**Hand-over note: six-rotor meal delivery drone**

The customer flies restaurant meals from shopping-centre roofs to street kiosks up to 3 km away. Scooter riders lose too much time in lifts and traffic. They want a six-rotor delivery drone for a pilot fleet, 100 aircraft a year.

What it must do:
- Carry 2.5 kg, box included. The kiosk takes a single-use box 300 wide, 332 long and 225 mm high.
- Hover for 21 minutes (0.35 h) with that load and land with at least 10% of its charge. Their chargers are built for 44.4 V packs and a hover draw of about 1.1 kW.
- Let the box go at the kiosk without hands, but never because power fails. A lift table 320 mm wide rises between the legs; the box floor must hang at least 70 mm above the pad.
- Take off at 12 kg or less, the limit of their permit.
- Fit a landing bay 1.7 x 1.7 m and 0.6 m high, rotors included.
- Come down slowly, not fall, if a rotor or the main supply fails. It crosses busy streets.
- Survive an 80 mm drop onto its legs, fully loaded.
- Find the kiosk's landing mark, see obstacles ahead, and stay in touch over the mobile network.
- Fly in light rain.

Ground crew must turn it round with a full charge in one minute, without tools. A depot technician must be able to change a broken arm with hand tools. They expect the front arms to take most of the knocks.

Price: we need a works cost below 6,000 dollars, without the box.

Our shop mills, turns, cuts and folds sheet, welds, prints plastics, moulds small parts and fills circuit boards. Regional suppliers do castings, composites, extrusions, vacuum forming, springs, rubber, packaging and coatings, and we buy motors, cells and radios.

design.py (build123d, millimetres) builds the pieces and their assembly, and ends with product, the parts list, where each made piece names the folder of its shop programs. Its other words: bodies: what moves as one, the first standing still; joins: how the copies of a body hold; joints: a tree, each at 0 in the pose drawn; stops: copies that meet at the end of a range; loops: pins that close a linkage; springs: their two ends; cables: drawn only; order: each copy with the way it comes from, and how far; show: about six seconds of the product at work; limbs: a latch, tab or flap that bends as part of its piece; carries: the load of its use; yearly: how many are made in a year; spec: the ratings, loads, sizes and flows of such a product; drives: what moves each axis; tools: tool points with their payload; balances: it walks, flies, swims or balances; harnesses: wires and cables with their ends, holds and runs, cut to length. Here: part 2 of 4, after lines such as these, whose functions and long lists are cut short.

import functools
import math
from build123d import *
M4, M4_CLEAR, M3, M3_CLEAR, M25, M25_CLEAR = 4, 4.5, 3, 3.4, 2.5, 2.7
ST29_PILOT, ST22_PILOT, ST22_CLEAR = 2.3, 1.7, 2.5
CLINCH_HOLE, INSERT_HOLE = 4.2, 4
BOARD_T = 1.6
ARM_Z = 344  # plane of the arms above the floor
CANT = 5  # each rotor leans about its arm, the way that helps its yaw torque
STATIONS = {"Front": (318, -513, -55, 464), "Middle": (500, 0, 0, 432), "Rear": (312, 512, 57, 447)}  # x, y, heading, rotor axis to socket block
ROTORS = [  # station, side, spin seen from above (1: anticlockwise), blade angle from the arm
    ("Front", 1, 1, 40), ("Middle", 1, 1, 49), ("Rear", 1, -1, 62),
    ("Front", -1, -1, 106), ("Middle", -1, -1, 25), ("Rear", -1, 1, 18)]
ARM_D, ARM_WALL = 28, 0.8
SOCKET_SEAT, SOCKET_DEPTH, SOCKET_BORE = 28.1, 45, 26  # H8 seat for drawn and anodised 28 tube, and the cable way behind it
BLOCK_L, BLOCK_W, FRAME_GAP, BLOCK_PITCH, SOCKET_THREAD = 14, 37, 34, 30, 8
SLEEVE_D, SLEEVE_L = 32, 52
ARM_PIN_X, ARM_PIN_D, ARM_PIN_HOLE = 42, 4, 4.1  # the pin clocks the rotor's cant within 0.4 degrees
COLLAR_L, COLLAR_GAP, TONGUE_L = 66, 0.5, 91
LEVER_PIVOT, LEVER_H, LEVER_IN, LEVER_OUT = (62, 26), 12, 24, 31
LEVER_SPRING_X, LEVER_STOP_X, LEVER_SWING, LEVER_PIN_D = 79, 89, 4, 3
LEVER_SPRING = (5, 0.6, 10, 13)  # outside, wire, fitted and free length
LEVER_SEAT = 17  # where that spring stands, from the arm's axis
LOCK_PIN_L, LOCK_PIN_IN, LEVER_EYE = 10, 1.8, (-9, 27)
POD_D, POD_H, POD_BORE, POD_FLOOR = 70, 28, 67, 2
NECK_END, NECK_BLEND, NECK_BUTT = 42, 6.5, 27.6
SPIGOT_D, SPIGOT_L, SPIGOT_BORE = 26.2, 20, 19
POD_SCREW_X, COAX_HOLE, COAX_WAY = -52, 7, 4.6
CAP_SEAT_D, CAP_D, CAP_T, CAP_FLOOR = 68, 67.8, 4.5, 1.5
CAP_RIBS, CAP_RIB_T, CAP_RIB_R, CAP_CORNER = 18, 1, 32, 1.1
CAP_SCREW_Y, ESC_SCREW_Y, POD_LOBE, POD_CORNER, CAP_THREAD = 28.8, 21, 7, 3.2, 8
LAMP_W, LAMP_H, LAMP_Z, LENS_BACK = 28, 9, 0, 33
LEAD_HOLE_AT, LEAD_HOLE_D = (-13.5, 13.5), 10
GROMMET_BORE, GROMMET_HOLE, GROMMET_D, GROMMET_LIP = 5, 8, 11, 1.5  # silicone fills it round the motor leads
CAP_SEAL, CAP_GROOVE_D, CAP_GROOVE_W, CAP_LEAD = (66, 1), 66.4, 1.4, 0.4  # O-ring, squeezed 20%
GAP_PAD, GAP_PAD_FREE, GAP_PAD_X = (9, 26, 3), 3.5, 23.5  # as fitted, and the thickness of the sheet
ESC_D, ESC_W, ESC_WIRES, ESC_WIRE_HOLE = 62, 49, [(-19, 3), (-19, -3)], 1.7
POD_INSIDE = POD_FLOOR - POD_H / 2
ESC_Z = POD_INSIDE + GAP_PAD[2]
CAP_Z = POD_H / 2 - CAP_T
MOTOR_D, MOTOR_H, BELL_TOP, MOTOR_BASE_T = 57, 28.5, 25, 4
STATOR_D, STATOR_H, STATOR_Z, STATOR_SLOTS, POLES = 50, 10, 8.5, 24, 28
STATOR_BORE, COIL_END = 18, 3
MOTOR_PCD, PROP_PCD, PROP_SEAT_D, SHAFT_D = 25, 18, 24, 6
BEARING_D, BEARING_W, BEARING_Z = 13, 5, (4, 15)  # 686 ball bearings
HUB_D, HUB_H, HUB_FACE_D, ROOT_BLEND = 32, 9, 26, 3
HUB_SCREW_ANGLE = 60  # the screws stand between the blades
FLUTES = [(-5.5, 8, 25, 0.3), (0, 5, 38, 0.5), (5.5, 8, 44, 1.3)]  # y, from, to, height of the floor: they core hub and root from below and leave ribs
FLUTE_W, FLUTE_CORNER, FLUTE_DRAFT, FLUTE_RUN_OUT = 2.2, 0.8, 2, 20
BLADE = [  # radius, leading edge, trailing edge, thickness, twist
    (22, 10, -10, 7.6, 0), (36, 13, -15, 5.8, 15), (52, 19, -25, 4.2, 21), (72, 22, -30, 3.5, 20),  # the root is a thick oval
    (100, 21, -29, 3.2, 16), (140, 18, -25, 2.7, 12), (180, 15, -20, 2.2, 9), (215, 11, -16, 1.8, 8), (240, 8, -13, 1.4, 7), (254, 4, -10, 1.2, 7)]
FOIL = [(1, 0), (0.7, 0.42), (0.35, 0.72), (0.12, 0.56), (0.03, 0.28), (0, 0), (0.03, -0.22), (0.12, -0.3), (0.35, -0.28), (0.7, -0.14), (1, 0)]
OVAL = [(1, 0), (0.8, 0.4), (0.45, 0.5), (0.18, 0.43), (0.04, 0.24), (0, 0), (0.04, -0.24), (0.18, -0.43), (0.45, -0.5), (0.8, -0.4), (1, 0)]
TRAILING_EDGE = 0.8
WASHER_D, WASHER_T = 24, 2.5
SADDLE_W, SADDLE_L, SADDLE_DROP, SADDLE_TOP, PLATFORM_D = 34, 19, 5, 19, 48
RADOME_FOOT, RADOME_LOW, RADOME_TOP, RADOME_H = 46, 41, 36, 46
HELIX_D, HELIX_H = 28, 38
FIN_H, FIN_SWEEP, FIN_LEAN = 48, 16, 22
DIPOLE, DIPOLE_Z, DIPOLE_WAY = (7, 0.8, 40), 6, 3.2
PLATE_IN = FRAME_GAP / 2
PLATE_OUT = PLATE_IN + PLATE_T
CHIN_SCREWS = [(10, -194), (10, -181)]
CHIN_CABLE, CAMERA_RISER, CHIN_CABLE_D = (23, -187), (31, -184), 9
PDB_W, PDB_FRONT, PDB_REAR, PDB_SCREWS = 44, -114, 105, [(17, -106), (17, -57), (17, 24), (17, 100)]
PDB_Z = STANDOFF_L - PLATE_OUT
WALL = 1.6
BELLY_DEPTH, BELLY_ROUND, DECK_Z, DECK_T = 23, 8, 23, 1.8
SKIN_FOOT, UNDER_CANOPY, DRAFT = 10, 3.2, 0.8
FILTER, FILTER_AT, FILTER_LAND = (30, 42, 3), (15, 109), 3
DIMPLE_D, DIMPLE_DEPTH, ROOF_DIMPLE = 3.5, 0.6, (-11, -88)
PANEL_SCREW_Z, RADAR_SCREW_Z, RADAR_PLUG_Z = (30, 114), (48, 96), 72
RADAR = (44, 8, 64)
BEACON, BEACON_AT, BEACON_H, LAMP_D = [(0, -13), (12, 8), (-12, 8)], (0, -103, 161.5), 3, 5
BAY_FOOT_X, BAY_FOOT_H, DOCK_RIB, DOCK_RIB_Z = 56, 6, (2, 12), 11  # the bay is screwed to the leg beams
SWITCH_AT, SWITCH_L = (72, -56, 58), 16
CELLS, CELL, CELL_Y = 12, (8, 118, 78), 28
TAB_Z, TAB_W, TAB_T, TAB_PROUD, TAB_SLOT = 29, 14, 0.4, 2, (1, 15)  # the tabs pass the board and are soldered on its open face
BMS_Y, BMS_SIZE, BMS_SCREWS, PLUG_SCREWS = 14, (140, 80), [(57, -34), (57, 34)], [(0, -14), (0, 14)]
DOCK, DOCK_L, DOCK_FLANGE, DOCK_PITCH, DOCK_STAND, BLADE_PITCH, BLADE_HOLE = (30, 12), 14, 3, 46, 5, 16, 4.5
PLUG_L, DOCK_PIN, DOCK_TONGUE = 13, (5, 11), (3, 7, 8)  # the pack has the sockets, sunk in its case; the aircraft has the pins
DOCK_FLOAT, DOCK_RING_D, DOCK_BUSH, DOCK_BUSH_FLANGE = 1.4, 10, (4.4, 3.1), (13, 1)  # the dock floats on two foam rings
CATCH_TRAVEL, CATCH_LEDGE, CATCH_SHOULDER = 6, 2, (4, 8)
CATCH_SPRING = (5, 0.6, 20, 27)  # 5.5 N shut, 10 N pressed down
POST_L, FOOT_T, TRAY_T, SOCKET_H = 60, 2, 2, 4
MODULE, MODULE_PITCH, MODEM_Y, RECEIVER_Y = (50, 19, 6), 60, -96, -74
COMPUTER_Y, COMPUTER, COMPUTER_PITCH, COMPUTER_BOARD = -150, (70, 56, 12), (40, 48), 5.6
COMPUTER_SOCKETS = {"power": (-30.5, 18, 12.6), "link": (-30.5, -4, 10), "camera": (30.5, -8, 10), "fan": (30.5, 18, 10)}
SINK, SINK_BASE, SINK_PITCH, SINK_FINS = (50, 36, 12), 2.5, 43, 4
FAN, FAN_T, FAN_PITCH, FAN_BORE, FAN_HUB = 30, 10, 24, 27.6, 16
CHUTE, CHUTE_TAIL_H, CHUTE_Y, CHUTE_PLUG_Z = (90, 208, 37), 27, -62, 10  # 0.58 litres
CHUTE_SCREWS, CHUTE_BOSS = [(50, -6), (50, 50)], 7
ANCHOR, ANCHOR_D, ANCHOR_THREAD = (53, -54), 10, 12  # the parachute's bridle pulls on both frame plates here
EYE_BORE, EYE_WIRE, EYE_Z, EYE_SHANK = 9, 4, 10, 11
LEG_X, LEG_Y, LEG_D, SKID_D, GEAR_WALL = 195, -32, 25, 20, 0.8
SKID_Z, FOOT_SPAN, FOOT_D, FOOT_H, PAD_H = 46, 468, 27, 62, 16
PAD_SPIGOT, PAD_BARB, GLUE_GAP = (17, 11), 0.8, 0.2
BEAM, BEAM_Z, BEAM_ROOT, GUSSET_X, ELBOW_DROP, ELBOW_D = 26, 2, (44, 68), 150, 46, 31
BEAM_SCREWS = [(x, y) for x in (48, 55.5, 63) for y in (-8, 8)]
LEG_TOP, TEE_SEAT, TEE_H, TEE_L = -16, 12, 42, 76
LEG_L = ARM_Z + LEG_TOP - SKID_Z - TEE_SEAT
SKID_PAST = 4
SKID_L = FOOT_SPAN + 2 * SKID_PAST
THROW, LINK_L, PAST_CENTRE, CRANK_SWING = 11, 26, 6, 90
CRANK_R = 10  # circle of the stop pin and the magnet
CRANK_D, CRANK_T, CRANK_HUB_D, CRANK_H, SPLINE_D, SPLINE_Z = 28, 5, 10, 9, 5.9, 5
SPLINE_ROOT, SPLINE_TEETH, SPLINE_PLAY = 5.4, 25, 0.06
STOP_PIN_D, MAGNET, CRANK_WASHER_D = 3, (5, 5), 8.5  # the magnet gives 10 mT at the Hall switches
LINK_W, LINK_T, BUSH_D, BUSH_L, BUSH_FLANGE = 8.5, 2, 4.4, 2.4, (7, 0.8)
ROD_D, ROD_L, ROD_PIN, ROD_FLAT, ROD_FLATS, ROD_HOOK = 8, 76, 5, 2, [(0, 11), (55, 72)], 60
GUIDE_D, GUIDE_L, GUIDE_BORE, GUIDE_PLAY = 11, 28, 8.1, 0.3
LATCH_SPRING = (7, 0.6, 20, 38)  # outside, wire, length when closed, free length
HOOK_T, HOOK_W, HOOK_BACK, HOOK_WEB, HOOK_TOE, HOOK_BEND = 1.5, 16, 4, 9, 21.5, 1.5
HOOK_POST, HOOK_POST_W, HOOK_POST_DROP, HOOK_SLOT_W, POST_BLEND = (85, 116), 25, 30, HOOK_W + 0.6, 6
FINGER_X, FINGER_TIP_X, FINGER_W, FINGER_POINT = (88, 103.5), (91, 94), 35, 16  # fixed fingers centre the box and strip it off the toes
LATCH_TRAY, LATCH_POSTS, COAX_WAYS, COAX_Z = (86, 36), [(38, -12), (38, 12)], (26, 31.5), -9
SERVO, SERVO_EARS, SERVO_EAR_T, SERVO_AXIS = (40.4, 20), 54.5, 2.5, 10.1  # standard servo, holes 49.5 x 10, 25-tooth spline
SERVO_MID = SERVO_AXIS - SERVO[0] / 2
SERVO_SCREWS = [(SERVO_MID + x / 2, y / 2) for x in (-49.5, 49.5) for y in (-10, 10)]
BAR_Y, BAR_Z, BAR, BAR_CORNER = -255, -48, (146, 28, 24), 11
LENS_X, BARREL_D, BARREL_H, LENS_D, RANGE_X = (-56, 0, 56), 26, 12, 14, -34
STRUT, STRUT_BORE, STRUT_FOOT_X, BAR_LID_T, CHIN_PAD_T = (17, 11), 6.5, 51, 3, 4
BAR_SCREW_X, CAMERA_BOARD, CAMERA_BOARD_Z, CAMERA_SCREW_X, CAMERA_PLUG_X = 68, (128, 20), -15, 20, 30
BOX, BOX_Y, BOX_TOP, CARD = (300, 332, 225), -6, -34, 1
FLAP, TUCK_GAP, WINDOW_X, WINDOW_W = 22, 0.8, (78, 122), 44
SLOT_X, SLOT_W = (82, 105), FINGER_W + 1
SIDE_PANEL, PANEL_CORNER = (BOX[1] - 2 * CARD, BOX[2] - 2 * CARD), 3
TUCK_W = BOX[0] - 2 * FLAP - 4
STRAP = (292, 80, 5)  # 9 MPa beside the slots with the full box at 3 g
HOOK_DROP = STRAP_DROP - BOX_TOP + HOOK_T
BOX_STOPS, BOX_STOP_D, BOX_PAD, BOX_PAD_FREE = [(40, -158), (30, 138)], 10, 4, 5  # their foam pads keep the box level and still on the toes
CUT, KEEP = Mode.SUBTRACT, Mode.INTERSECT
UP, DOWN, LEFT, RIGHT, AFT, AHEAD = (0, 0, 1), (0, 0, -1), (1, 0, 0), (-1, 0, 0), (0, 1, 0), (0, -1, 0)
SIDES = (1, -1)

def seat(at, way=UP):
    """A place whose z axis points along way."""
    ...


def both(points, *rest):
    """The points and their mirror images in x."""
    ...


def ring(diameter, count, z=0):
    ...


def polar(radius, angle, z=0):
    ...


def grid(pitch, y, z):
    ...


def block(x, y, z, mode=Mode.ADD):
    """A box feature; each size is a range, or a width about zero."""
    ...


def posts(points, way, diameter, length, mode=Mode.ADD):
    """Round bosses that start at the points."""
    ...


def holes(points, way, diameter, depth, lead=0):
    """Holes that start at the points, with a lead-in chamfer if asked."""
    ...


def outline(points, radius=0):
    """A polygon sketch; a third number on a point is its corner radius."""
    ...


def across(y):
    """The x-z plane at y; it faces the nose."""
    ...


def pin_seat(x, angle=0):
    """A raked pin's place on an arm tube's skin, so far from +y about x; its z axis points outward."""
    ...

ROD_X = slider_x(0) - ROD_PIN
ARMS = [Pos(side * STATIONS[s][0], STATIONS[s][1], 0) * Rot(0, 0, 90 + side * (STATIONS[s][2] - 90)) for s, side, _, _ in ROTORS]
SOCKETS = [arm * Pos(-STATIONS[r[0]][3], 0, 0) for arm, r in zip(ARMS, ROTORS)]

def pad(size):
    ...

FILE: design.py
def make_gap_pad():
    return pad((*GAP_PAD[:2], GAP_PAD_FREE))


def make_air_filter():
    return pad(FILTER)


def make_box_pad():
    return cylinder(BOX_STOP_D, BOX_PAD_FREE)


# ---- Arms


def tube_length(station):
    return STATIONS[station][3] - (SLEEVE_L - SOCKET_DEPTH) - NECK_END


def tube_holes(station):
    """Cross holes of an arm tube, as a place on its skin and a diameter. Each side of the aircraft uses one of the two pin holes."""
    screw, pin = seat((POD_SCREW_X + NECK_END, ARM_D / 2, 0), AFT), NECK_END + ARM_PIN_X - STATIONS[station][3]
    lean = CANT if station == "Rear" else -CANT
    return [(screw, M3_CLEAR), (Rot(180, 0, 0) * screw, M3_CLEAR), (pin_seat(pin, lean), ARM_PIN_HOLE), (pin_seat(pin, 180 - lean), ARM_PIN_HOLE),
            *[(Rot(90, 0, 0) * screw, COAX_HOLE)] * (station != "Front")]


def arm_tube(station):
    with BuildPart() as arm:
        with BuildSketch(Plane.YZ):
            Circle(ARM_D / 2)
            Circle(ARM_D / 2 - ARM_WALL, mode=CUT)
        extrude(amount=-tube_length(station))
        for place, diameter in tube_holes(station):
            with Locations(place):
                Cylinder(diameter / 2, 8, mode=CUT)
    return arm.part


def make_front_arm():
    return arm_tube("Front")


def make_middle_arm():
    return arm_tube("Middle")


def make_rear_arm():
    return arm_tube("Rear")


def make_arm_collar():
    pivot_x, pivot_y = LEVER_PIVOT
    with BuildPart() as collar:
        posts([(COLLAR_GAP, 0, 0)], LEFT, SLEEVE_D, COLLAR_L)
        root, tip = LEVER_H / 2 + 3.3, LEVER_H / 2 - 1
        half = [(pivot_x - 4, root), (pivot_x + 10, root), (TONGUE_L, tip, 2)]
        tongue = outline([*half, *[(x, -z, *corner) for x, z, *corner in reversed(half)]])
        extrude(Plane.XZ.offset(-10) * tongue, amount=LEVER_SEAT + 1.5 - 10, dir=AFT)
        stop = LEVER_IN - (LEVER_STOP_X - pivot_x) * math.tan(math.radians(LEVER_SWING))
        block((LEVER_STOP_X - 3, LEVER_STOP_X), (LEVER_SEAT, stop), 6)
        lug = outline([(pivot_x - 14, 8), (pivot_x + 4.5, 8), (pivot_x + 4.5, LEVER_OUT, 4), (pivot_x - 5, LEVER_OUT, 4)])
        for side in SIDES:
            extrude(Plane.XY.offset(side * (LEVER_H / 2 + 0.3)) * lug, amount=side * 3)
        holes([(COLLAR_GAP, 0, 0)], LEFT, ARM_D + GLUE_GAP, TONGUE_L, lead=0.5)
        holes([(pivot_x, pivot_y, -LEVER_H)], UP, LEVER_PIN_D + GLUE_GAP / 2, 2 * LEVER_H)
        holes([(LEVER_SPRING_X, LEVER_SEAT, 0)], AFT, LEVER_SPRING[0] + 0.8, 3)
    return collar.part


def make_lock_lever():
    """A rocker: a thumb on its tail lifts the pin in its head out of socket and tube."""
    pin, rest = ARM_PIN_X - SLEEVE_L, SLEEVE_D / 2
    with BuildPart() as lever:
        with BuildSketch():
            add(outline([(pin - 7, rest), (pin + 9, rest), (pin + 16, LEVER_IN, 3), (TONGUE_L, LEVER_IN), (TONGUE_L, LEVER_OUT - 2, 2),
                         (LEVER_PIVOT[0], LEVER_OUT, 20), (pin - 3, LEVER_OUT + 2, 4)]))
            with Locations(LEVER_PIVOT):
                Circle(4.2)
                Circle(LEVER_PIN_D / 2 + 0.15, mode=CUT)
        extrude(amount=LEVER_H / 2, both=True)
        with Locations(pin_seat(pin)):
            Cylinder((ARM_PIN_D + GLUE_GAP / 2) / 2, 2 * (LOCK_PIN_L - LOCK_PIN_IN), mode=CUT)
        holes([(*LEVER_EYE, -LEVER_H / 2)], UP, LEVER_PIN_D, LEVER_H)
        holes([(LEVER_SPRING_X, LEVER_SEAT, 0)], AFT, LEVER_SPRING[0] + 0.8, LEVER_SPRING[2])
    return lever.part


def pod_room(lobes_to):
    """The plan of the pod's pocket, with two lobes that reach in to the screws at that distance."""
    with BuildSketch(mode=Mode.PRIVATE) as room:
        Circle(POD_BORE / 2)
        for side in SIDES:
            SlotCenterPoint((0, side * POD_D / 2), (0, side * lobes_to), POD_LOBE, mode=CUT)
        fillet([v for v in room.vertices() if abs(v.Y) > POD_BORE / 2 - 1], POD_CORNER)
    return room.sketch


def pod_plan():
    with BuildSketch(mode=Mode.PRIVATE) as plan:
        Circle(POD_D / 2)
        Rectangle(NECK_END, ARM_D, align=(Align.MAX, Align.CENTER))
        fillet(plan.vertices().group_by(Axis.X)[1], NECK_BLEND)
    return plan.sketch


def make_pod():
    end, butt = NECK_END + SPIGOT_L, NECK_BUTT / 2
    with BuildPart() as pod:
        extrude(pod_plan(), amount=POD_H / 2, both=True)
        revolve(outline([(-NECK_END, butt), (-NECK_END + 7, butt + 7), (-NECK_END, butt + 14)]), Axis.X, mode=CUT)
        posts([(-NECK_END, 0, 0)], RIGHT, SPIGOT_D, SPIGOT_L)
        chamfer(pod.edges().sort_by(Axis.X)[0], 0.5)
        extrude(Plane.XY.offset(POD_INSIDE) * pod_room(ESC_SCREW_Y), amount=POD_H, dir=UP, mode=CUT)
        extrude(Plane.XY.offset(ESC_Z) * pod_room(CAP_SCREW_Y), amount=POD_H, dir=UP, mode=CUT)
        holes([(0, 0, POD_H / 2)], DOWN, CAP_SEAT_D, CAP_T, lead=CAP_LEAD)
        holes([(-end, 0, 0)], LEFT, SPIGOT_BORE, end - POD_BORE / 2 + 3)
        with BuildSketch(Plane.YZ.offset(POD_D / 2)):
            with Locations((0, LAMP_Z)):
                SlotOverall(LAMP_W, LAMP_H)
        extrude(amount=-6, mode=CUT)
        holes(ring(MOTOR_PCD, 4, POD_INSIDE), DOWN, M3_CLEAR, POD_FLOOR)
        holes([(*LEAD_HOLE_AT, POD_INSIDE)], DOWN, GROMMET_HOLE, POD_FLOOR)
        holes([(0, side * ESC_SCREW_Y, ESC_Z) for side in SIDES], DOWN, M25, POD_H)
        holes([(0, side * CAP_SCREW_Y, CAP_Z) for side in SIDES], DOWN, M25, CAP_THREAD + 1)
        holes([(POD_SCREW_X, -ARM_D / 2, 0)], AFT, M3, ARM_D)
        holes([(POD_SCREW_X, 0, 0)], UP, COAX_HOLE, ARM_D)
    return pod.part


def rib_gap():
    """The wedge between two of the cap's ribs."""
    half = 180 / CAP_RIBS
    apex = CAP_RIB_T / 2 / math.sin(math.radians(half))
    with BuildSketch(mode=Mode.PRIVATE) as gap:
        x, y, _ = polar(CAP_D, half)
        Polygon((apex, 0), (apex + x, -y), (apex + x, y), align=None)
        Circle(CAP_RIB_R, mode=KEEP)
        fillet([v for v in gap.vertices() if abs(v.Y) > 1 or v.X < CAP_RIB_R / 2], CAP_CORNER)
    return gap.sketch


def make_pod_cap():
    with BuildPart() as cap:
        posts([(0, 0, 0)], UP, CAP_D, CAP_T)
        with BuildSketch(Plane.XY.offset(CAP_FLOOR)):
            with PolarLocations(0, CAP_RIBS, 90):
                add(rib_gap())
        extrude(amount=CAP_T, mode=CUT)
        holes([(0, side * CAP_SCREW_Y, 0) for side in SIDES], UP, M25_CLEAR, CAP_T)
        with BuildSketch(Plane.XY.offset(CAP_T / 2)):
            Circle(CAP_D)
            Circle(CAP_GROOVE_D / 2, mode=CUT)
        extrude(amount=CAP_GROOVE_W / 2, both=True, mode=CUT)
    return cap.part


def make_lamp_lens():
    with BuildPart() as lens:
        with BuildSketch(Plane.YZ.offset(LENS_BACK - 3.5)):
            SlotOverall(LAMP_W - GLUE_GAP / 2, LAMP_H - GLUE_GAP / 2)
        extrude(amount=10, taper=DRAFT)
        Cylinder(POD_D / 2 + 1, POD_H, mode=KEEP)
        Cylinder(LENS_BACK, POD_H, mode=CUT)
    return lens.part


def make_motor_controller():
    with BuildPart() as board:
        with BuildSketch():
            Circle(ESC_D / 2)
            Rectangle(ESC_D, ESC_W, mode=KEEP)
            with Locations((0, ESC_SCREW_Y), (0, -ESC_SCREW_Y)):
                Circle(M25_CLEAR / 2, mode=CUT)
            with Locations(LEAD_HOLE_AT):
                Circle(LEAD_HOLE_D / 2, mode=CUT)
            with Locations(*ESC_WIRES):
                Circle(ESC_WIRE_HOLE / 2, mode=CUT)
        extrude(amount=BOARD_T)
    return board.part


def blade_plane(radius, twist):
    """The plane of one blade section: its x axis runs along the chord toward the leading edge."""
    return Plane((radius, 0, 0), x_dir=(0, *polar(1, twist)[:2]), z_dir=LEFT)


def blade_section(shape, radius, lead, trail, thickness, twist):
    """One section of a blade; the root's oval runs into its trailing edge without a corner."""
    points = [(lead + u * (trail - lead), v * thickness + u * TRAILING_EDGE / (2 if k < len(shape) / 2 else -2)) for k, (u, v) in enumerate(shape)]
    ends = [Vector(0, thickness / 2)] * 2 if shape is OVAL else None
    with BuildSketch(blade_plane(radius, twist), mode=Mode.PRIVATE) as section:
        with BuildLine():
            add(Edge.make_spline([Vector(p) for p in points], ends, parameters=list(range(len(points))), scale=False))
            Line(points[-1], points[0])
        make_face()
    return section.sketch


def flute(y, start, end, floor):
    """A groove under a blade's root; it runs out on a ramp, so that its end is no notch."""
    lean = HUB_H * math.tan(math.radians(FLUTE_DRAFT))
    side = [(start - lean, -HUB_H), (start, floor, 2 * FLUTE_CORNER), (end, floor, FLUTE_RUN_OUT), (end + FLUTE_RUN_OUT, -HUB_H / 2), (end + FLUTE_RUN_OUT, -HUB_H)]
    with BuildPart(mode=Mode.PRIVATE) as groove:
        extrude(across(y) * outline(side), FLUTE_W / 2, both=True)
        draft(groove.faces().filter_by(Axis.Y), Plane.XY, FLUTE_DRAFT)
        outside = groove.edges().group_by(Axis.Z)[0] + groove.edges().group_by(Axis.X)[-1]
        fillet(groove.edges().filter_by(Axis.Y, reverse=True) - outside, FLUTE_CORNER)
    return groove.part


@functools.cache
def make_anticlockwise_propeller():
    sections = [blade_section(FOIL if k else OVAL, *row) for k, row in enumerate(BLADE)]
    flutes = [flute(*row) for row in FLUTES]
    with BuildPart() as root:
        extrude(sections[0], HUB_D / 2, dir=RIGHT)
    with BuildPart() as blade:
        loft(sections)
    with BuildPart() as propeller:
        with BuildSketch(Plane.XZ.rotated((0, 0, HUB_SCREW_ANGLE))):
            with BuildLine():
                top, bottom = (HUB_FACE_D / 2, HUB_H / 2), (HUB_FACE_D / 2, -HUB_H / 2)
                Polyline(top, (0, HUB_H / 2), (0, -HUB_H / 2), bottom)
                ThreePointArc(top, (HUB_D / 2, 0), bottom)
            make_face()
        revolve(axis=Axis.Z)
        with PolarLocations(0, 3):
            add(root.part)
        fillet(propeller.edges(Select.NEW), ROOT_BLEND)
        with PolarLocations(0, 3):
            add(blade.part)
            add(flutes, mode=CUT)
        holes([(0, 0, -HUB_H / 2)], UP, SHAFT_D + 0.1, HUB_H)
        with PolarLocations(PROP_PCD / 2, 3, HUB_SCREW_ANGLE):
            Hole(M3_CLEAR / 2)
    return propeller.part


def make_clockwise_propeller():
    with BuildPart() as propeller:
        mirror(make_anticlockwise_propeller(), about=Plane.XZ)
    return propeller.part


def make_propeller_washer():
    with BuildPart() as washer:
        posts([(0, 0, 0)], UP, WASHER_D, WASHER_T)
        chamfer(washer.edges().sort_by(Axis.Z)[-1], 0.3)
        holes([(0, 0, 0)], UP, SHAFT_D + 0.1, WASHER_T)
        holes(ring(PROP_PCD, 3), UP, M3_CLEAR, WASHER_T)
    return washer.part


def saddle():
    """A fork that sits on the arm at the pod's two cross screws."""
    section = [(SADDLE_W / 2, -SADDLE_DROP, 1), (SADDLE_W / 2, SADDLE_W / 2, 13), (-SADDLE_W / 2, SADDLE_W / 2, 13), (-SADDLE_W / 2, -SADDLE_DROP, 1)]
    extrude(Plane.YZ * outline(section), amount=SADDLE_L / 2, both=True)


def saddle_seat():
    holes([(-PLATFORM_D, 0, 0)], LEFT, ARM_D, 2 * PLATFORM_D)
    block(PLATFORM_D, ARM_D, (-ARM_D, 0), CUT)
    holes([(0, -SADDLE_W, 0)], AFT, M3_CLEAR, 2 * SADDLE_W)
    posts([(0, 0, SPIGOT_BORE / 2 - 1)], UP, COAX_HOLE - 0.4, 7)  # it locates the saddle and lines the hole for the aerial's lead
    holes([(0, 0, 0)], UP, COAX_WAY, SADDLE_W / 2 - 1)


def make_aerial_saddle():
    with BuildPart() as base:
        saddle()
        revolve(Plane.XZ * outline([(0, SADDLE_TOP - 4), (PLATFORM_D / 2 - 2, SADDLE_TOP - 4), (PLATFORM_D / 2, SADDLE_TOP - 2), (PLATFORM_D / 2, SADDLE_TOP), (0, SADDLE_TOP)]), Axis.Z)
        posts([(0, 0, SADDLE_TOP)], UP, RADOME_LOW - 2 * WALL - GLUE_GAP, 2)
        holes([(0, 0, SADDLE_TOP + 2)], DOWN, HELIX_D + GLUE_GAP, 2, lead=0.5)
        holes([(0, 0, 0)], UP, COAX_WAY, SADDLE_TOP)
        saddle_seat()
    return base.part


def make_radome():
    foot, low, top = RADOME_FOOT / 2, RADOME_LOW / 2, RADOME_TOP / 2
    with BuildPart() as radome:
        revolve(Plane.XZ * outline([(low - WALL, 0), (foot, 0), (foot, 2), (low, 5), (top, RADOME_H, 3), (0, RADOME_H),
                                    (0, RADOME_H - WALL), (top - WALL, RADOME_H - WALL, 1.5), (low - WALL, 5)]), Axis.Z)
    return radome.part


def fin_axis(side):
    return Pos(0, 0, ARM_D / 2) * Rot(side * FIN_LEAN, 0, 0) * Rot(0, -FIN_SWEEP, 0)


def make_left_fin():
    with BuildPart() as fin:
        saddle()
        axis = Plane(fin_axis(1))
        for height, chord, thickness in ((-4, 19, 13), (FIN_H, 11, 6)):
            with BuildSketch(axis.offset(height)):
                SlotOverall(chord, thickness)
        loft()
        holes([axis.offset(-6).origin], axis.z_dir, COAX_WAY + 1, 15)
        saddle_seat()
        holes([axis.offset(-12).origin], axis.z_dir, DIPOLE_WAY, FIN_H + 12)
        with BuildSketch(axis.offset(DIPOLE_Z)):  # the aerial goes in at the tip, which its glue then seals
            Rectangle(DIPOLE[0] + GLUE_GAP, DIPOLE[1] + GLUE_GAP)
        extrude(amount=FIN_H, mode=CUT)
    return fin.part


def make_right_fin():
    with BuildPart() as fin:
        mirror(make_left_fin(), about=Plane.XZ)
    return fin.part


# ---- Landing gear


def make_shoulder():
    """Beam from the frame to the leg. A hook rod slides in it, and the post underneath hides the hook between two pointed fingers."""
    top, low, outer = BEAM_Z + BEAM / 2, BEAM_Z - BEAM / 2, LEG_X + ELBOW_D / 2 + 0.5
    spring_end = ROD_X + ROD_L + LATCH_SPRING[2]
    with BuildPart() as shoulder:
        side = [(BEAM_ROOT[1], top), (outer, top, 20), (outer, 6 - ELBOW_DROP), (LEG_X - 17, 6 - ELBOW_DROP), (GUSSET_X, low, 12), (BEAM_ROOT[1], low)]
        extrude(Plane.XZ * outline(side), amount=BEAM / 2, both=True)
        fillet([e for e in shoulder.edges() if abs(e.center().Y) > 1 and e.center().X > BEAM_ROOT[1] + 1 and e.center().Z > 7 - ELBOW_DROP], 7)
        block(BEAM_ROOT, BEAM, FRAME_GAP)
        with Locations((LEG_X, 0, 0)):
            add(revolve(Plane.XZ * outline([(0, -ELBOW_DROP), (ELBOW_D / 2, -ELBOW_DROP, 1), (ELBOW_D / 2, LEG_TOP + 2), (BEAM / 2 - 1, 0), (0, 0)]), Axis.Z, mode=Mode.PRIVATE))
        with BuildSketch(Plane.XY.offset(-HOOK_POST_DROP)):
            with Locations((sum(HOOK_POST) / 2, 0)):
                RectangleRounded(HOOK_POST[1] - HOOK_POST[0], HOOK_POST_W, 3)
        extrude(amount=HOOK_POST_DROP)
        near, far = HOOK_POST
        keel = [(BEAM_ROOT[1], 0), (BEAM_ROOT[1], -PLATE_IN), (near, -PLATE_IN, POST_BLEND), (near, -HOOK_POST_DROP), (near + 4, -HOOK_POST_DROP), (near + 4, 0)]
        extrude(Plane.XZ * outline(keel), amount=HOOK_POST_W / 2, both=True)
        blend = [(far - 1, 0), (far - 1, -HOOK_POST_DROP), (far, -HOOK_POST_DROP), (far, low, POST_BLEND), (far + POST_BLEND + 1, low), (far + POST_BLEND + 1, 0)]
        extrude(Plane.XZ * outline(blend), amount=BEAM / 2 - 7, both=True)
        for hand in SIDES:
            for z, xs, width in ((3 - HOOK_POST_DROP, FINGER_X, HOOK_POST_W - 1), (BOX_TOP, FINGER_X, FINGER_W), (-HOOK_DROP, FINGER_X, FINGER_W),
                                 (-HOOK_DROP - FINGER_POINT, FINGER_TIP_X, HOOK_SLOT_W + 4)):
                with BuildSketch(Plane.XY.offset(z)):
                    with Locations((sum(xs) / 2, hand * (width + HOOK_SLOT_W) / 4)):
                        RectangleRounded(xs[1] - xs[0], (width - HOOK_SLOT_W) / 2, 0.8)
            loft(ruled=True)
        room = [(spring_end + 3, top - 3.5), (outer - 6, top - 3.5, 16), (outer - 6, LEG_TOP + 3), (LEG_X - 17, LEG_TOP + 3), (LEG_X - 17, 14 - ELBOW_DROP),
                (GUSSET_X + 4, low + 3.5), (spring_end + 3, low + 3.5)]
        extrude(Plane.XZ * outline(room), amount=BEAM / 2 - 3.5, both=True, mode=CUT)
        holes([(LEG_X, 0, -ELBOW_DROP)], UP, LEG_D + GLUE_GAP, ELBOW_DROP + LEG_TOP, lead=0.5)
        holes([(LEG_X, 0, LEG_TOP)], UP, 16, 5)
        holes([(BEAM_ROOT[0], 0, BEAM_Z)], LEFT, GUIDE_D + GUIDE_PLAY, GUIDE_L, lead=0.5)
        holes([(BEAM_ROOT[0], 0, BEAM_Z)], LEFT, ROD_D + 0.8, spring_end - BEAM_ROOT[0])
        back, ahead = BEAM_ROOT[0] + GUIDE_L + 2, ROD_X + ROD_HOOK + HOOK_WEB + HOOK_T + 3
        with BuildSketch(Plane.XY.offset(BEAM_Z)):
            with Locations(((near + 1.5 + ahead) / 2, 0)):
                RectangleRounded(ahead - near - 1.5, HOOK_SLOT_W, 2)
        extrude(amount=-BEAM_Z - HOOK_POST_DROP, mode=CUT)
        extrude(Plane.XZ * outline([(back, -5), (near + 8, -5), (near + 8, BEAM_Z), (back, BEAM_Z)], 2), amount=HOOK_SLOT_W / 2, both=True, mode=CUT)
        for face in SIDES:
            holes([(x, y, face * PLATE_IN) for x, y in BEAM_SCREWS], (0, 0, -face), ST29_PILOT, 10)
        holes([(BAY_FOOT_X, 0, PLATE_IN)], DOWN, ST29_PILOT, PLATE_IN - BEAM_Z)
    return shoulder.part


def gear_tube(diameter, length):
    with BuildPart() as tube:
        with BuildSketch():
            Circle(diameter / 2)
            Circle(diameter / 2 - GEAR_WALL, mode=CUT)
        extrude(amount=length)
    return tube.part


def make_leg():
    return gear_tube(LEG_D, LEG_L)


def make_skid():
    return gear_tube(SKID_D, SKID_L)


def make_tee():
    with BuildPart() as tee:
        posts([(0, -TEE_L / 2, 0)], AFT, SKID_D + 5, TEE_L)
        revolve(Plane.XZ * outline([(0, 0), (SKID_D / 2, 0), (LEG_D / 2 + 2.5, TEE_SEAT - 1), (LEG_D / 2 + 2.5, TEE_H, 1), (0, TEE_H)]), Axis.Z)
        gusset = [(TEE_L / 2 - 1, SKID_D / 2), (LEG_D / 2 - 1, TEE_H - 4)]
        extrude(Plane.YZ * outline(gusset + [(-y, z) for y, z in gusset[::-1]]), amount=3, both=True)
        for side in SIDES:
            holes([(0, side * TEE_L / 2, 0)], (0, -side, 0), SKID_D + GLUE_GAP, TEE_L / 2, lead=0.5)
        holes([(0, 0, TEE_H)], DOWN, LEG_D + GLUE_GAP, TEE_H - TEE_SEAT, lead=0.5)
    return tee.part


def make_foot():
    """Upright post on a skid's end; the skid enters from +y."""
    with BuildPart() as foot:
        posts([(0, 0, PAD_H)], UP, FOOT_D, FOOT_H - PAD_H)
        fillet(foot.edges().sort_by(Axis.Z)[-1], 2.5)
        posts([(0, 0, PAD_H)], DOWN, *PAD_SPIGOT)
        chamfer(foot.edges().sort_by(Axis.Z)[0], 0.8)
        with Locations((0, 0, PAD_H - PAD_SPIGOT[1] / 2)):
            Cone(PAD_SPIGOT[0] / 2 - 0.2, PAD_SPIGOT[0] / 2 + PAD_BARB, 4)
        posts([(0, 0, SKID_Z)], AFT, SKID_D + 4, FOOT_D / 2 + 5)
        holes([(0, FOOT_D / 2 + 5, SKID_Z)], AHEAD, SKID_D + GLUE_GAP, FOOT_D / 2 + 5 + SKID_PAST, lead=0.5)
        holes([(0, 0, 0)], UP, PAD_SPIGOT[0] - 5, SKID_Z)
    return foot.part


def make_foot_pad():
    bore, floor = PAD_SPIGOT[0] / 2, PAD_H - PAD_SPIGOT[1]
    with BuildPart() as cup:
        revolve(Plane.XZ * outline([(0, 0), (FOOT_D / 2 - 1, 0, 4), (FOOT_D / 2, PAD_H), (bore, PAD_H), (bore - 0.2, floor, 0.5), (0, floor)]), Axis.Z)
    return cup.part

# ---- Cargo latch


def make_latch_tray():
    length, width = LATCH_TRAY
    top = PLATE_IN - 1
    with BuildPart() as tray:
        block(length, width, (-PLATE_IN, top))
        block(length, width - 4, (-PLATE_IN, top - 2), CUT)
        block(PDB_W + 2, width, (-PLATE_IN, PDB_Z + 6), CUT)
        block((SERVO_MID - SERVO_EARS / 2 - 1, SERVO_MID + SERVO_EARS / 2 + 1), SERVO[1] - 2, (top - 5.5, PLATE_OUT))
        block((SERVO_AXIS - SERVO[0] - 0.3, SERVO_AXIS + 0.3), SERVO[1] + 0.6, (0, PLATE_OUT), CUT)
        stop = polar(CRANK_R, 90 - PAST_CENTRE)[0] + STOP_PIN_D / 2
        block((stop, stop + 14), (CRANK_R - 2.5, width / 2), (CRANK_T + 0.5, top - 5.5))
        block((stop, stop + 14), (SERVO[1] / 2 + 0.3, width / 2), (CRANK_T + 0.5, top))
        for side in SIDES:  # end walls that shut the rod guides into the beams
            end = BEAM_ROOT[0] - GUIDE_PLAY
            block((side * (end - 2), side * end), width, (BEAM_Z, top))
            holes([(side * end, 0, BEAM_Z)], (-side, 0, 0), ROD_D + 1, 2)
        posts(both(LATCH_POSTS, -PLATE_IN), UP, 7, PLATE_IN + top)
        holes(both(LATCH_POSTS, -PLATE_IN), UP, ST29_PILOT, 10)
        holes([(x, y, PLATE_OUT) for x, y in SERVO_SCREWS], DOWN, ST29_PILOT, 10)
        holes(both([(x, -width / 2, COAX_Z) for x in COAX_WAYS]), AFT, 4.5, width)
    return tray.part


def spline(play=0):
    """Corners of the standard servo's 25-tooth spline."""
    return [polar(((SPLINE_ROOT, SPLINE_D)[k % 2] + play) / 2, 180 * k / SPLINE_TEETH)[:2] for k in range(2 * SPLINE_TEETH)]


def make_crank():
    with BuildPart() as crank:
        posts([(0, 0, 0)], UP, CRANK_D, CRANK_T)
        posts([(0, 0, 0)], UP, CRANK_HUB_D, CRANK_H)
        fillet(crank.edges().filter_by(GeomType.CIRCLE).group_by(Axis.Z)[1].sort_by(SortBy.RADIUS)[0], 0.4)
        extrude(outline(spline(SPLINE_PLAY)), amount=CRANK_H, dir=UP, mode=CUT)
        holes(ring(2 * THROW, 2), UP, M3, CRANK_T)
        holes([(0, CRANK_R, 0)], UP, STOP_PIN_D, CRANK_T)
        holes([(0, -CRANK_R, 0)], UP, MAGNET[0] + 0.1, CRANK_T)
    return crank.part


def make_crank_washer():
    """Thick enough to bridge the spline bore under the screw's head."""
    with BuildPart() as washer:
        posts([(0, 0, 0)], UP, CRANK_WASHER_D, LINK_T)
        holes([(0, 0, 0)], UP, M3_CLEAR, LINK_T)
    return washer.part


def make_link():
    with BuildPart() as link:
        with BuildSketch():
            SlotCenterPoint((LINK_L / 2, 0), (0, 0), LINK_W)
        extrude(amount=LINK_T)
        holes([(0, 0, 0), (LINK_L, 0, 0)], UP, BUSH_D + 0.1, LINK_T)
    return link.part


def flanged_bush(flange, diameter, length):
    with BuildPart() as bush:
        posts([(0, 0, 0)], UP, *flange)
        posts([(0, 0, flange[1])], UP, diameter, length)
        holes([(0, 0, 0)], UP, M3 + 0.1, length + flange[1])
    return bush.part


def make_link_bush():
    return flanged_bush(BUSH_FLANGE, BUSH_D, BUSH_L)


def make_hook_rod():
    with BuildPart() as rod:
        posts([(0, 0, 0)], LEFT, ROD_D, ROD_L)
        for flat in ROD_FLATS:
            block(flat, ROD_D, (-ROD_D, -ROD_FLAT), CUT)
        holes([(x, 0, -ROD_D) for x in (ROD_PIN, ROD_HOOK)], UP, M3, 2 * ROD_D)
    return rod.part


def make_rod_guide():
    with BuildPart() as guide:
        posts([(0, 0, 0)], UP, GUIDE_D, GUIDE_L)
        chamfer(guide.edges().sort_by(Axis.Z)[-1], 0.5)
        holes([(0, 0, 0)], UP, GUIDE_BORE, GUIDE_L)
    return guide.part


def make_hook():
    """A Z of sheet: screwed under the rod at the origin, its toe reaches out under the box's strap."""
    inner, outer, web = HOOK_BEND, HOOK_BEND + HOOK_T, HOOK_WEB + HOOK_T
    section = [(-HOOK_BACK, 0), (web, 0, outer), (web, HOOK_T - HOOK_DROP, inner), (HOOK_TOE, HOOK_T - HOOK_DROP),
               (HOOK_TOE, -HOOK_DROP), (HOOK_WEB, -HOOK_DROP, outer), (HOOK_WEB, -HOOK_T, inner), (-HOOK_BACK, -HOOK_T)]
    with BuildPart() as hook:
        extrude(Plane.XZ * outline(section), amount=HOOK_W / 2, both=True)
        holes([(0, 0, 0)], DOWN, M3_CLEAR, HOOK_T)
    return hook.part


# ---- Camera bar


def strut_ends(side):
    return Vector(side * CHIN_CABLE[0], CHIN_CABLE[1], -BELLY_DEPTH - 4), Vector(side * STRUT_FOOT_X, BAR_Y + 2, BAR_Z + 2)


def make_camera_bracket():
    """A pad under the chin, two hollow struts and the lid of the camera bar."""
    with BuildPart() as bracket:
        with BuildSketch(Plane.XY.offset(BAR_Z)):
            with Locations((0, BAR_Y)):
                RectangleRounded(BAR[0], BAR[1], BAR_CORNER)
        extrude(amount=BAR_LID_T)
        fillet(bracket.edges().group_by(Axis.Z)[-1], 2)
        with BuildSketch(Plane.XY.offset(-BELLY_DEPTH)):
            with Locations((0, CHIN_CABLE[1])):
                RectangleRounded(2 * CHIN_CABLE[0] + 24, 24, 5)
        extrude(amount=-CHIN_PAD_T)
        for side in SIDES:
            top, foot = strut_ends(side)
            way = (foot - top).normalized()
            with BuildSketch(Plane(top - way * 7, x_dir=way.cross(Vector(UP)), z_dir=way)):
                RectangleRounded(*STRUT, 3)
            extrude(amount=(foot - top).length + 13)
        block(2 * BAR[0], (BAR_Y - BAR[1], 0), (BAR_Z, -BELLY_DEPTH), KEEP)
        for side in SIDES:
            top, foot = strut_ends(side)
            holes([top], foot - top, STRUT_BORE, (foot - top).length)
            face = (foot - top).cross(Vector(UP)).cross(foot - top).normalized()
            holes([top + (foot - top) * 0.65 + face * (STRUT[1] / 2 - DIMPLE_DEPTH)], face, DIMPLE_D, 2)
            holes([top - Vector(0, 0, 2)], UP, CHIN_CABLE_D, 8)
            holes([foot + Vector(0, 0, 2)], DOWN, CHIN_CABLE_D, 8)
        holes(both(CHIN_SCREWS, -BELLY_DEPTH), DOWN, M3_CLEAR, CHIN_PAD_T)
        holes(both(CHIN_SCREWS, -BELLY_DEPTH - CHIN_PAD_T), DOWN, 6.5, 10)
        holes(both([(BAR_SCREW_X, BAR_Y, BAR_Z)]), UP, ST22_CLEAR, BAR_LID_T)
    return bracket.part


def make_camera_housing():
    length, width, height = BAR
    lenses = [(x, 0, WALL - height) for x in LENS_X]
    with BuildPart() as housing:
        with BuildSketch():
            RectangleRounded(length, width, BAR_CORNER)
        extrude(amount=-height)
        fillet(housing.edges().group_by(Axis.Z)[0], 0.8)
        posts(lenses, DOWN, BARREL_D, BARREL_H + WALL)
        fillet(housing.edges().group_by(Axis.Z)[0], 4)
        with BuildPart(mode=CUT):
            with BuildSketch():
                RectangleRounded(length - 2 * WALL, width - 2 * WALL, BAR_CORNER - WALL)
                with Locations(*both([(length / 2, 0)])):
                    SlotCenterToCenter(length - 2 * BAR_SCREW_X, 6, mode=CUT)
            extrude(amount=WALL - height)
        holes(lenses, DOWN, BARREL_D - 6, BARREL_H - 1)
        holes(lenses, DOWN, LENS_D + 0.6, BARREL_H + WALL)
        holes([(RANGE_X, 0, -height)], UP, 9, WALL)
        screws = both([(CAMERA_SCREW_X, 0, CAMERA_BOARD_Z)])
        posts(screws, DOWN, 6, height + CAMERA_BOARD_Z - 1)
        holes(screws, DOWN, ST22_PILOT, 7)
        holes(both([(BAR_SCREW_X, 0, 0)]), DOWN, ST22_PILOT, 9)
    return housing.part


# ---- Parcel box


def hook_slots(span, width, y, depth):
    with BuildSketch(mode=Mode.PRIVATE) as slots:
        with Locations(*both([(sum(span) / 2, y)])):
            RectangleRounded(span[1] - span[0], width, CARD)
    extrude(slots.sketch, amount=depth, mode=CUT)


def make_box_strap():
    """The hooks bear on it, and it carries their load out under the side flaps."""
    with BuildPart() as strap:
        add(pad(STRAP))
        hook_slots(SLOT_X, SLOT_W, 0, STRAP[2])
    return strap.part


def make_box_wrap():
    """Front, floor, back, lid and tuck flap, folded from one strip; the lid is stuck down once the meal is in."""
    width, length, height = BOX
    y, t, small, large = length / 2, CARD, CARD, 2 * CARD
    section = [(-y, -large), (-y, -height, large), (y, -height, large), (y, 0, large), (t - y + TUCK_GAP, 0, large), (t - y + TUCK_GAP, -FLAP),
               (2 * t - y + TUCK_GAP, -FLAP), (2 * t - y + TUCK_GAP, -t, small), (y - t, -t, small), (y - t, t - height, small), (t - y, t - height, small), (t - y, -large)]
    with BuildPart() as wrap:
        extrude(Plane.YZ * outline(section), amount=width / 2, both=True)
        for side in SIDES:
            block((side * TUCK_W / 2, side * width), (t - y + TUCK_GAP / 2, 3 * t - y + TUCK_GAP), (-FLAP, 0), CUT)
        hook_slots(WINDOW_X, WINDOW_W, LEG_Y - BOX_Y, -t)
    return wrap.part


def make_box_side():
    """A panel with four glue flaps; its x axis runs along the box."""
    with BuildPart() as side:
        for plane, span, other in ((Plane.XZ, *SIDE_PANEL), (Plane.YZ, *SIDE_PANEL[::-1])):
            half = [(span / 2 - CARD, CARD, CARD), (span / 2 - CARD, FLAP), (span / 2, FLAP), (span / 2, 0, 2 * CARD)]
            extrude(plane * outline(half + [(-p[0], *p[1:]) for p in half[::-1]]), amount=other / 2 - FLAP - 2, both=True)
        with BuildSketch():
            RectangleRounded(*SIDE_PANEL, PANEL_CORNER)
            for k, span in enumerate(SIDE_PANEL):
                with PolarLocations(span / 2, 2, 90 * k):
                    Rectangle(4 * CARD, SIDE_PANEL[1 - k] - 2 * FLAP, mode=CUT)
        extrude(amount=CARD)
    return side.part


# ---- Bought units


def make_motor_base():
    (lower, upper), top = BEARING_Z, BEARING_Z[1] + BEARING_W
    with BuildPart() as base:
        posts([(0, 0, 0)], UP, MOTOR_D - 1, MOTOR_BASE_T)
        posts([(0, 0, 0)], UP, STATOR_BORE, top)
        holes([(0, 0, 0)], UP, BEARING_D, lower + BEARING_W)
        holes([(0, 0, 0)], UP, BEARING_D - 2, top)
        holes([(0, 0, upper)], UP, BEARING_D, BEARING_W)
        holes(ring(MOTOR_PCD, 4), UP, M3, MOTOR_BASE_T)
        holes(grid([2 * v for v in LEAD_HOLE_AT], 0, 0), UP, LEAD_HOLE_D + 2, MOTOR_BASE_T)
    return base.part


def make_motor_stator():
    with BuildPart() as stator:
        posts([(0, 0, STATOR_Z)], UP, STATOR_D, STATOR_H)
        posts([(0, 0, STATOR_Z - COIL_END)], UP, STATOR_D - 3, STATOR_H + 2 * COIL_END)
        holes([(0, 0, 0)], UP, STATOR_BORE, MOTOR_H)
        with PolarLocations(STATOR_D / 2, STATOR_SLOTS, 180 / STATOR_SLOTS):
            Box(18, 1, 2 * MOTOR_H, mode=CUT)
    return stator.part


def make_motor_bearing():
    with BuildPart() as bearing:
        posts([(0, 0, 0)], UP, BEARING_D, BEARING_W)
        holes([(0, 0, 0)], UP, SHAFT_D + 0.06, BEARING_W)
    return bearing.part


def make_motor_bell():
    rim, roof = MOTOR_BASE_T + 0.6, BELL_TOP - 2
    with BuildPart() as bell:
        posts([(0, 0, rim)], UP, MOTOR_D, BELL_TOP - rim)
        chamfer(bell.edges().sort_by(Axis.Z)[-1], 1.2)
        holes([(0, 0, rim)], UP, MOTOR_D - 3, roof - rim)
        with Locations((0, 0, STATOR_Z + STATOR_H / 2)):
            with PolarLocations(STATOR_D / 2 + 1.3, POLES):
                Box(2, 4.5, STATOR_H)  # magnets
        holes(ring(38, 6, roof), UP, 10, 2)
        posts([(0, 0, roof)], UP, PROP_SEAT_D, MOTOR_H - roof)
        posts([(0, 0, roof)], DOWN, SHAFT_D + 2, roof - BEARING_Z[1] - BEARING_W)
        posts([(0, 0, 1)], UP, SHAFT_D, MOTOR_H + HUB_H + WASHER_T - 1)
        chamfer(bell.edges().sort_by(Axis.Z)[-1], 0.5)
        holes(ring(PROP_PCD, 3, roof), UP, M3, MOTOR_H)
    return bell.part


def make_motor_collar():
    with BuildPart() as collar:
        posts([(0, 0, 1)], UP, SHAFT_D + 3, BEARING_Z[0] - 1)
        holes([(0, 0, 0)], UP, SHAFT_D, BEARING_Z[0])
    return collar.part


def make_servo_case():
    """Its origin is on the output's axis, on the face of the ears that looks toward the output, which points down."""
    with BuildPart() as case:
        block((SERVO_AXIS - SERVO[0], SERVO_AXIS), SERVO[1], (-7.5, 29.2))
        fillet(case.edges().filter_by(Axis.Z), 1)
        block((SERVO_MID - SERVO_EARS / 2, SERVO_MID + SERVO_EARS / 2), SERVO[1] - 2, (0, SERVO_EAR_T))
        holes([(x, y, 0) for x, y in SERVO_SCREWS], UP, 3.2, SERVO_EAR_T)
        posts([(0, 0, 0)], DOWN, 13, 9)
        holes([(0, 0, -5)], DOWN, 8.1, 5)
    return case.part


def make_servo_output():
    with BuildPart() as output:
        extrude(outline(spline()), amount=CRANK_H - SPLINE_Z, dir=UP)
        posts([(0, 0, CRANK_H - SPLINE_Z)], UP, 8, PLATE_OUT - CRANK_H - 5)
        holes([(0, 0, 0)], UP, M3, 6)
    return output.part


def make_cell():
    thick, length, height = CELL
    reach = CELL_Y - BMS_Y + TAB_PROUD
    with BuildPart() as cell:
        block(thick, (0, length), height)
        chamfer(cell.edges().filter_by(Axis.Y), 1)
        for z in (-TAB_Z, TAB_Z):
            block((TAB_SLOT[0] / 2 - TAB_T, TAB_SLOT[0] / 2), (-reach, 0), (z - TAB_W / 2, z + TAB_W / 2))
    return cell.part


def make_battery_plug():
    """The female half: two power sockets and a slot with the signal contacts, all sunk in the insulator."""
    with BuildPart() as plug:
        block(*DOCK, (0, PLUG_L))
        holes(both([(BLADE_PITCH / 2, 0, PLUG_L)]), DOWN, DOCK_PIN[0] + 0.04, DOCK_PIN[1] - 1, lead=0.8)
        block(DOCK_TONGUE[0] + 0.2, DOCK_TONGUE[1] + 0.2, (PLUG_L + 1 - DOCK_TONGUE[2], PLUG_L), CUT)
        posts(both([(BLADE_PITCH / 2, 0, 0)]), DOWN, BLADE_HOLE - 0.3, BOARD_T + 2)
    return plug.part


def make_battery_dock():
    """The male half; its power pins enter first, and the tongue that switches the pack on last. Its origin is on the mating face, and the leads leave along +z."""
    flange = WALL + DOCK_STAND
    with BuildPart() as dock:
        block(*DOCK, (0, DOCK_L))
        block(DOCK_PITCH + DOCK_RING_D + 5, DOCK_RING_D + 5, (flange, flange + DOCK_FLANGE))
        holes(both([(DOCK_PITCH / 2, 0, flange)]), UP, DOCK_RING_D, DOCK_FLANGE)
        block(*DOCK_TONGUE[:2], (-DOCK_TONGUE[2], 0))
        chamfer(dock.edges().group_by(Axis.Z)[0], 1.3)
        posts(both([(BLADE_PITCH / 2, 0, 0)]), DOWN, *DOCK_PIN)
        chamfer(dock.edges().group_by(Axis.Z)[0], 0.8)
    return dock.part


def make_computer():
    width, length, height = COMPUTER
    with BuildPart() as computer:
        block(width, length, (COMPUTER_BOARD - BOARD_T, COMPUTER_BOARD))
        block(SINK[0], SINK[1], (COMPUTER_BOARD, height))
        posts(grid(COMPUTER_PITCH, 0, 0), UP, 7, COMPUTER_BOARD)
        holes(grid(COMPUTER_PITCH, 0, 0), UP, 3.2, COMPUTER_BOARD)
        holes(both([(SINK_PITCH / 2, 0, height)]), DOWN, M3, 5)
        for x, y, z in COMPUTER_SOCKETS.values():
            block((x - 3, x + 3), (y - 5.5, y + 5.5), (COMPUTER_BOARD, z))
    return computer.part


def make_fan_frame():
    with BuildPart() as frame:
        with BuildSketch():
            RectangleRounded(FAN, FAN, 2.5)
            Circle(FAN_BORE / 2, mode=CUT)
        extrude(amount=FAN_T)
        posts([(0, 0, 0)], UP, FAN_HUB, 1.8)
        block(FAN - 1, 2, (0, 1.8))
        block(2, FAN - 1, (0, 1.8))
        posts([(0, 0, 0)], UP, 5, 7)
        holes(grid((FAN_PITCH, FAN_PITCH), 0, 0), UP, 3.2, FAN_T)
    return frame.part


def make_fan_rotor():
    with BuildPart() as rotor:
        posts([(0, 0, 2.2)], UP, FAN_HUB, 7.3)
        for k in range(7):
            with Locations(Rot(0, 0, 360 * k / 7) * Pos(10, 0, 6) * Rot(50, 0, 0)):
                Box(6, 8, 0.7)
        holes([(0, 0, 0)], UP, 5.1, 7)
    return rotor.part


def make_radio_module():
    """Satellite receiver or modem: a shielded board with an aerial socket at each end and a data socket on top."""
    length, width, height = MODULE
    with BuildPart() as module:
        block(MODULE_PITCH + 8, width, (0, BOARD_T))
        block(length - 12, width - 2, (BOARD_T, height))
        block(8, 5, (height, height + SOCKET_H))
        posts(both([(length / 2 - 2, 0, BOARD_T)]), UP, 3, height - BOARD_T)
        holes(both([(MODULE_PITCH / 2, 0, 0)]), UP, 3.2, BOARD_T)
    return module.part


def make_radar():
    width, depth, height = RADAR
    with BuildPart() as radar:
        block(width, (-depth, 0), (RADAR_PLUG_Z - height / 2, RADAR_PLUG_Z + height / 2))
        fillet(radar.edges().filter_by(Axis.Y), 4)
        block(9, (0, SOCKET_H), (RADAR_PLUG_Z - 3, RADAR_PLUG_Z + 3))
        holes([(0, 0, z) for z in RADAR_SCREW_Z], AHEAD, M3, 6)
    return radar.part


def make_parachute():
    """It opens upward over its whole top."""
    width, length, height = CHUTE
    wedge = outline([(CHUTE_Y, 0), (CHUTE_Y + length, 0), (CHUTE_Y + length, CHUTE_TAIL_H), (CHUTE_Y, height)])
    with BuildPart() as pack:
        extrude(Plane.YZ * wedge, amount=width / 2, both=True)
        fillet(pack.edges().group_by(SortBy.LENGTH)[-1], 14)
        for x, y in both(CHUTE_SCREWS):
            block((0, x + math.copysign(3.5, x)), (y - 5, y + 5), (CHUTE_BOSS, CHUTE_BOSS + FOOT_T))
        holes(both(CHUTE_SCREWS, 0), UP, M3_CLEAR, height)
        block(9, (CHUTE_Y - 2, CHUTE_Y), (CHUTE_PLUG_Z - 3, CHUTE_PLUG_Z + 3))
    return pack.part


def make_lead_grommet():
    with BuildPart() as grommet:
        posts([(0, 0, -GROMMET_LIP), (0, 0, POD_FLOOR)], UP, GROMMET_D, GROMMET_LIP)
        posts([(0, 0, 0)], UP, GROMMET_HOLE, POD_FLOOR)
        holes([(0, 0, -GROMMET_LIP)], UP, GROMMET_BORE, POD_FLOOR + 2 * GROMMET_LIP)
    return grommet.part


def make_cap_seal():
    with BuildPart() as seal:
        Torus(sum(CAP_SEAL) / 2, CAP_SEAL[1] / 2)
    return seal.part


def make_cellular_aerial():
    with BuildPart() as aerial:
        block(*DIPOLE[:2], (0, DIPOLE[2]))
    return aerial.part


def make_anchor_eye():
    with BuildPart() as eye:
        posts([(0, 0, 0)], UP, ANCHOR_D, EYE_WIRE)
        posts([(0, 0, 0)], DOWN, M4, EYE_SHANK)
        with Locations(Pos(0, 0, EYE_Z) * Rot(0, -90, 0)):
            Torus((EYE_BORE + EYE_WIRE) / 2, EYE_WIRE / 2)
    return eye.part


def make_camera():
    with BuildPart() as camera:
        block(LENS_D, LENS_D, (0, 5))
        posts([(0, 0, 0)], UP, 12, 12)  # M12 x 0.5 lens
        posts([(0, 0, 12)], UP, LENS_D, 8.5)
    return camera.part


def make_rangefinder():
    with BuildPart() as finder:
        block(12, 10, (0, 6))
        posts([(0, 0, 6)], UP, 8, 2.5)
    return finder.part


def make_beacon_lamp():
    with BuildPart() as lamp:
        posts([(0, 0, 0)], DOWN, LAMP_D, 5)
        posts([(0, 0, -5)], DOWN, LAMP_D + 0.8, 1)
    return lamp.part


def make_safety_switch():
    with BuildPart() as switch:
        posts([(0, 0, 0)], UP, 12, 1.5)
        posts([(0, 0, 0)], UP, 7, 3)
        posts([(0, 0, 0)], DOWN, 8, SWITCH_L)
    return switch.part


def cylinder(diameter, length, bore=0, edge=0):
    """Pins, inserts, standoffs, springs, magnets, round pads and aerials."""
    with BuildPart() as part:
        posts([(0, 0, 0)], (0, 0, length), diameter, abs(length))
        if edge:
            chamfer(part.edges().filter_by(GeomType.CIRCLE), edge)
        if bore:
            holes([(0, 0, 0)], (0, 0, length), bore, abs(length))
    return part.part


def spring_pin(diameter, length):
    """ISO 8752, as it sits in a drilled hole."""
    with BuildPart() as pin:
        add(cylinder(diameter, length, 0.6 * diameter, 0.3))
        block(0.12 * diameter, (-diameter, 0), (0, length), CUT)
    return pin.part


def coil(size):
    outside, wire, length, _ = size
    return cylinder(outside, length, outside - 2 * wire)


def make_lever_spring():
    return coil(LEVER_SPRING)


def make_latch_spring():
    return coil(LATCH_SPRING)


def make_catch_spring():
    return coil(CATCH_SPRING)


def stud_spacer(diameter, length, stud):
    """An M3 stud below, an M3 thread above."""
    with BuildPart() as spacer:
        with BuildSketch():
            RegularPolygon(diameter / 2, 6, major_radius=False)
        extrude(amount=length)
        posts([(0, 0, 0)], DOWN, M3, stud)
        holes([(0, 0, length)], DOWN, M3, 6)
    return spacer.part


def make_clinch_nut():
    with BuildPart() as nut:
        posts([(0, 0, 0)], UP, 6.3, 1.5)
        posts([(0, 0, 0)], DOWN, CLINCH_HOLE, 0.9)
        holes([(0, 0, -1)], UP, M3, 3)
    return nut.part


def make_switch_nut():
    with BuildPart() as nut:
        with BuildSketch():
            RegularPolygon(6.5, 6, major_radius=False)
            Circle(4, mode=CUT)
        extrude(amount=4)
    return nut.part


def make_catch_screw():
    with BuildPart() as part:
        posts([(0, 0, 0)], UP, *CATCH_SHOULDER)
        posts([(0, 0, CATCH_SHOULDER[1])], UP, 7, 3)
        posts([(0, 0, 0)], DOWN, 2.2, 1.5)
        posts([(0, 0, -1.5)], DOWN, M3, 5.5)
        with BuildSketch(Plane.XY.offset(CATCH_SHOULDER[1] + 3)):
            RegularPolygon(1, 6, major_radius=False)
        extrude(amount=-2, mode=CUT)
    return part.part


def screw(name):
    standard, size = SCREWS[name].split()
    diameter, length = (float(v) for v in size.lstrip("M").split("x"))
    head, height = HEADS[standard, diameter]
    with BuildPart() as part:
        posts([(0, 0, 0)], UP, head, height)
        chamfer(part.edges().sort_by(Axis.Z)[-1], 0.25 if standard == "ISO4762" else height * 0.6)
        posts([(0, 0, 0)], DOWN, diameter, length)
        with BuildSketch(Plane.XY.offset(height)):
            RegularPolygon(diameter / 3, 6, major_radius=False)
        extrude(amount=-height * 0.6, mode=CUT)
    return part.part


HEADS = {("ISO7380", 4): (7.6, 2.2), ("ISO7380", 3): (5.7, 1.65), ("ISO7380", 2.5): (4.7, 1.4), ("ISO4762", 3): (5.5, 3),
         ("TAPPING", 2.9): (5.5, 2.4), ("TAPPING", 2.2): (4.2, 1.8)}
SCREWS = {  # black A2 stainless; every metric thread gets medium threadlocker
    "Motor screw": "ISO7380 M3x6", "Controller screw": "ISO7380 M2.5x6", "Cap screw": "ISO7380 M2.5x6", "Propeller screw": "ISO7380 M3x16",
    "Pod screw": "ISO7380 M3x5", "Saddle screw": "ISO7380 M3x8", "Clamp screw": "ISO4762 M3x14", "Socket screw": "ISO7380 M3x8",
    "Beam screw": "TAPPING 2.9x9.5", "Latch screw": "TAPPING 2.9x9.5", "Servo screw": "TAPPING 2.9x9.5", "Crank screw": "ISO7380 M3x12",
    "Link screw": "ISO7380 M3x8", "Hook screw": "ISO7380 M3x6", "Distribution screw": "ISO7380 M3x6", "Belly screw": "ISO7380 M3x8",
    "Chin screw": "ISO7380 M3x12", "Body screw": "ISO7380 M3x6", "Canopy screw": "TAPPING 2.2x9.5", "Panel screw": "TAPPING 2.2x9.5",
    "Radar screw": "ISO7380 M3x6", "Dock screw": "TAPPING 2.9x9.5", "Parachute screw": "ISO7380 M3x6", "Computer screw": "ISO7380 M3x10",
    "Sink screw": "ISO7380 M3x6", "Fan screw": "ISO7380 M3x16", "Tray screw": "ISO7380 M3x6", "Flight board screw": "ISO7380 M3x6",
    "Module screw": "ISO7380 M3x6", "Camera board screw": "TAPPING 2.2x6.5", "Bar screw": "TAPPING 2.2x9.5",
    "Battery board screw": "TAPPING 2.9x9.5", "Lid screw": "TAPPING 2.9x9.5", "Shell screw": "TAPPING 2.2x9.5", "Bay screw": "TAPPING 2.9x16",
    "Anchor screw": "ISO7380 M4x8", "Post screw": "ISO7380 M4x8", "Carrier screw": "TAPPING 2.9x22"}

# ---- Where each copy stands, from the plane of the arms

HERE, FLIP = Location(), Rot(180, 0, 0)
FRONT, MIDDLE, REAR = (0, 3), (1, 4), (2, 5)  # numbers in ROTORS
PODS = [arm * Rot(spin * CANT + 180 * (s == "Rear"), 0, 0) for arm, (s, _, spin, _) in zip(ARMS, ROTORS)]
MOTORS = [pod * Pos(0, 0, -POD_H / 2) * FLIP for pod in PODS]
BELLS = [motor * Rot(0, 0, (angle if s == "Rear" else -angle) + HUB_SCREW_ANGLE) for motor, (s, _, _, angle) in zip(MOTORS, ROTORS)]
PROPS = [bell * Pos(0, 0, MOTOR_H + HUB_H / 2) * Rot(0, 0, -HUB_SCREW_ANGLE) * (HERE if r[0] == "Rear" else FLIP) for bell, r in zip(BELLS, ROTORS)]
COLLARS = [SOCKETS[k] * Pos(SLEEVE_L, 0, 0) * turn for k, turn in zip(FRONT, (HERE, FLIP))]
SADDLES = [pod * Pos(POD_SCREW_X, 0, 0) for pod in PODS]
LATCH = Pos(0, LEG_Y, 0)
HALVES = [LATCH, LATCH * Rot(0, 0, 180)]
GEAR = [half * Pos(LEG_X, 0, -ARM_Z) for half in HALVES]
FEET = [gear * Rot(0, 0, turn) * Pos(0, -FOOT_SPAN / 2, 0) for gear in GEAR for turn in (0, 180)]
CRANK = LATCH * Rot(0, 0, -PAST_CENTRE)
CRANK_PIN = polar(THROW, -PAST_CENTRE)
LINKS = [half * Pos(CRANK_PIN) * Rot(0, 0, math.degrees(math.asin(-CRANK_PIN[1] / LINK_L))) for half in HALVES]
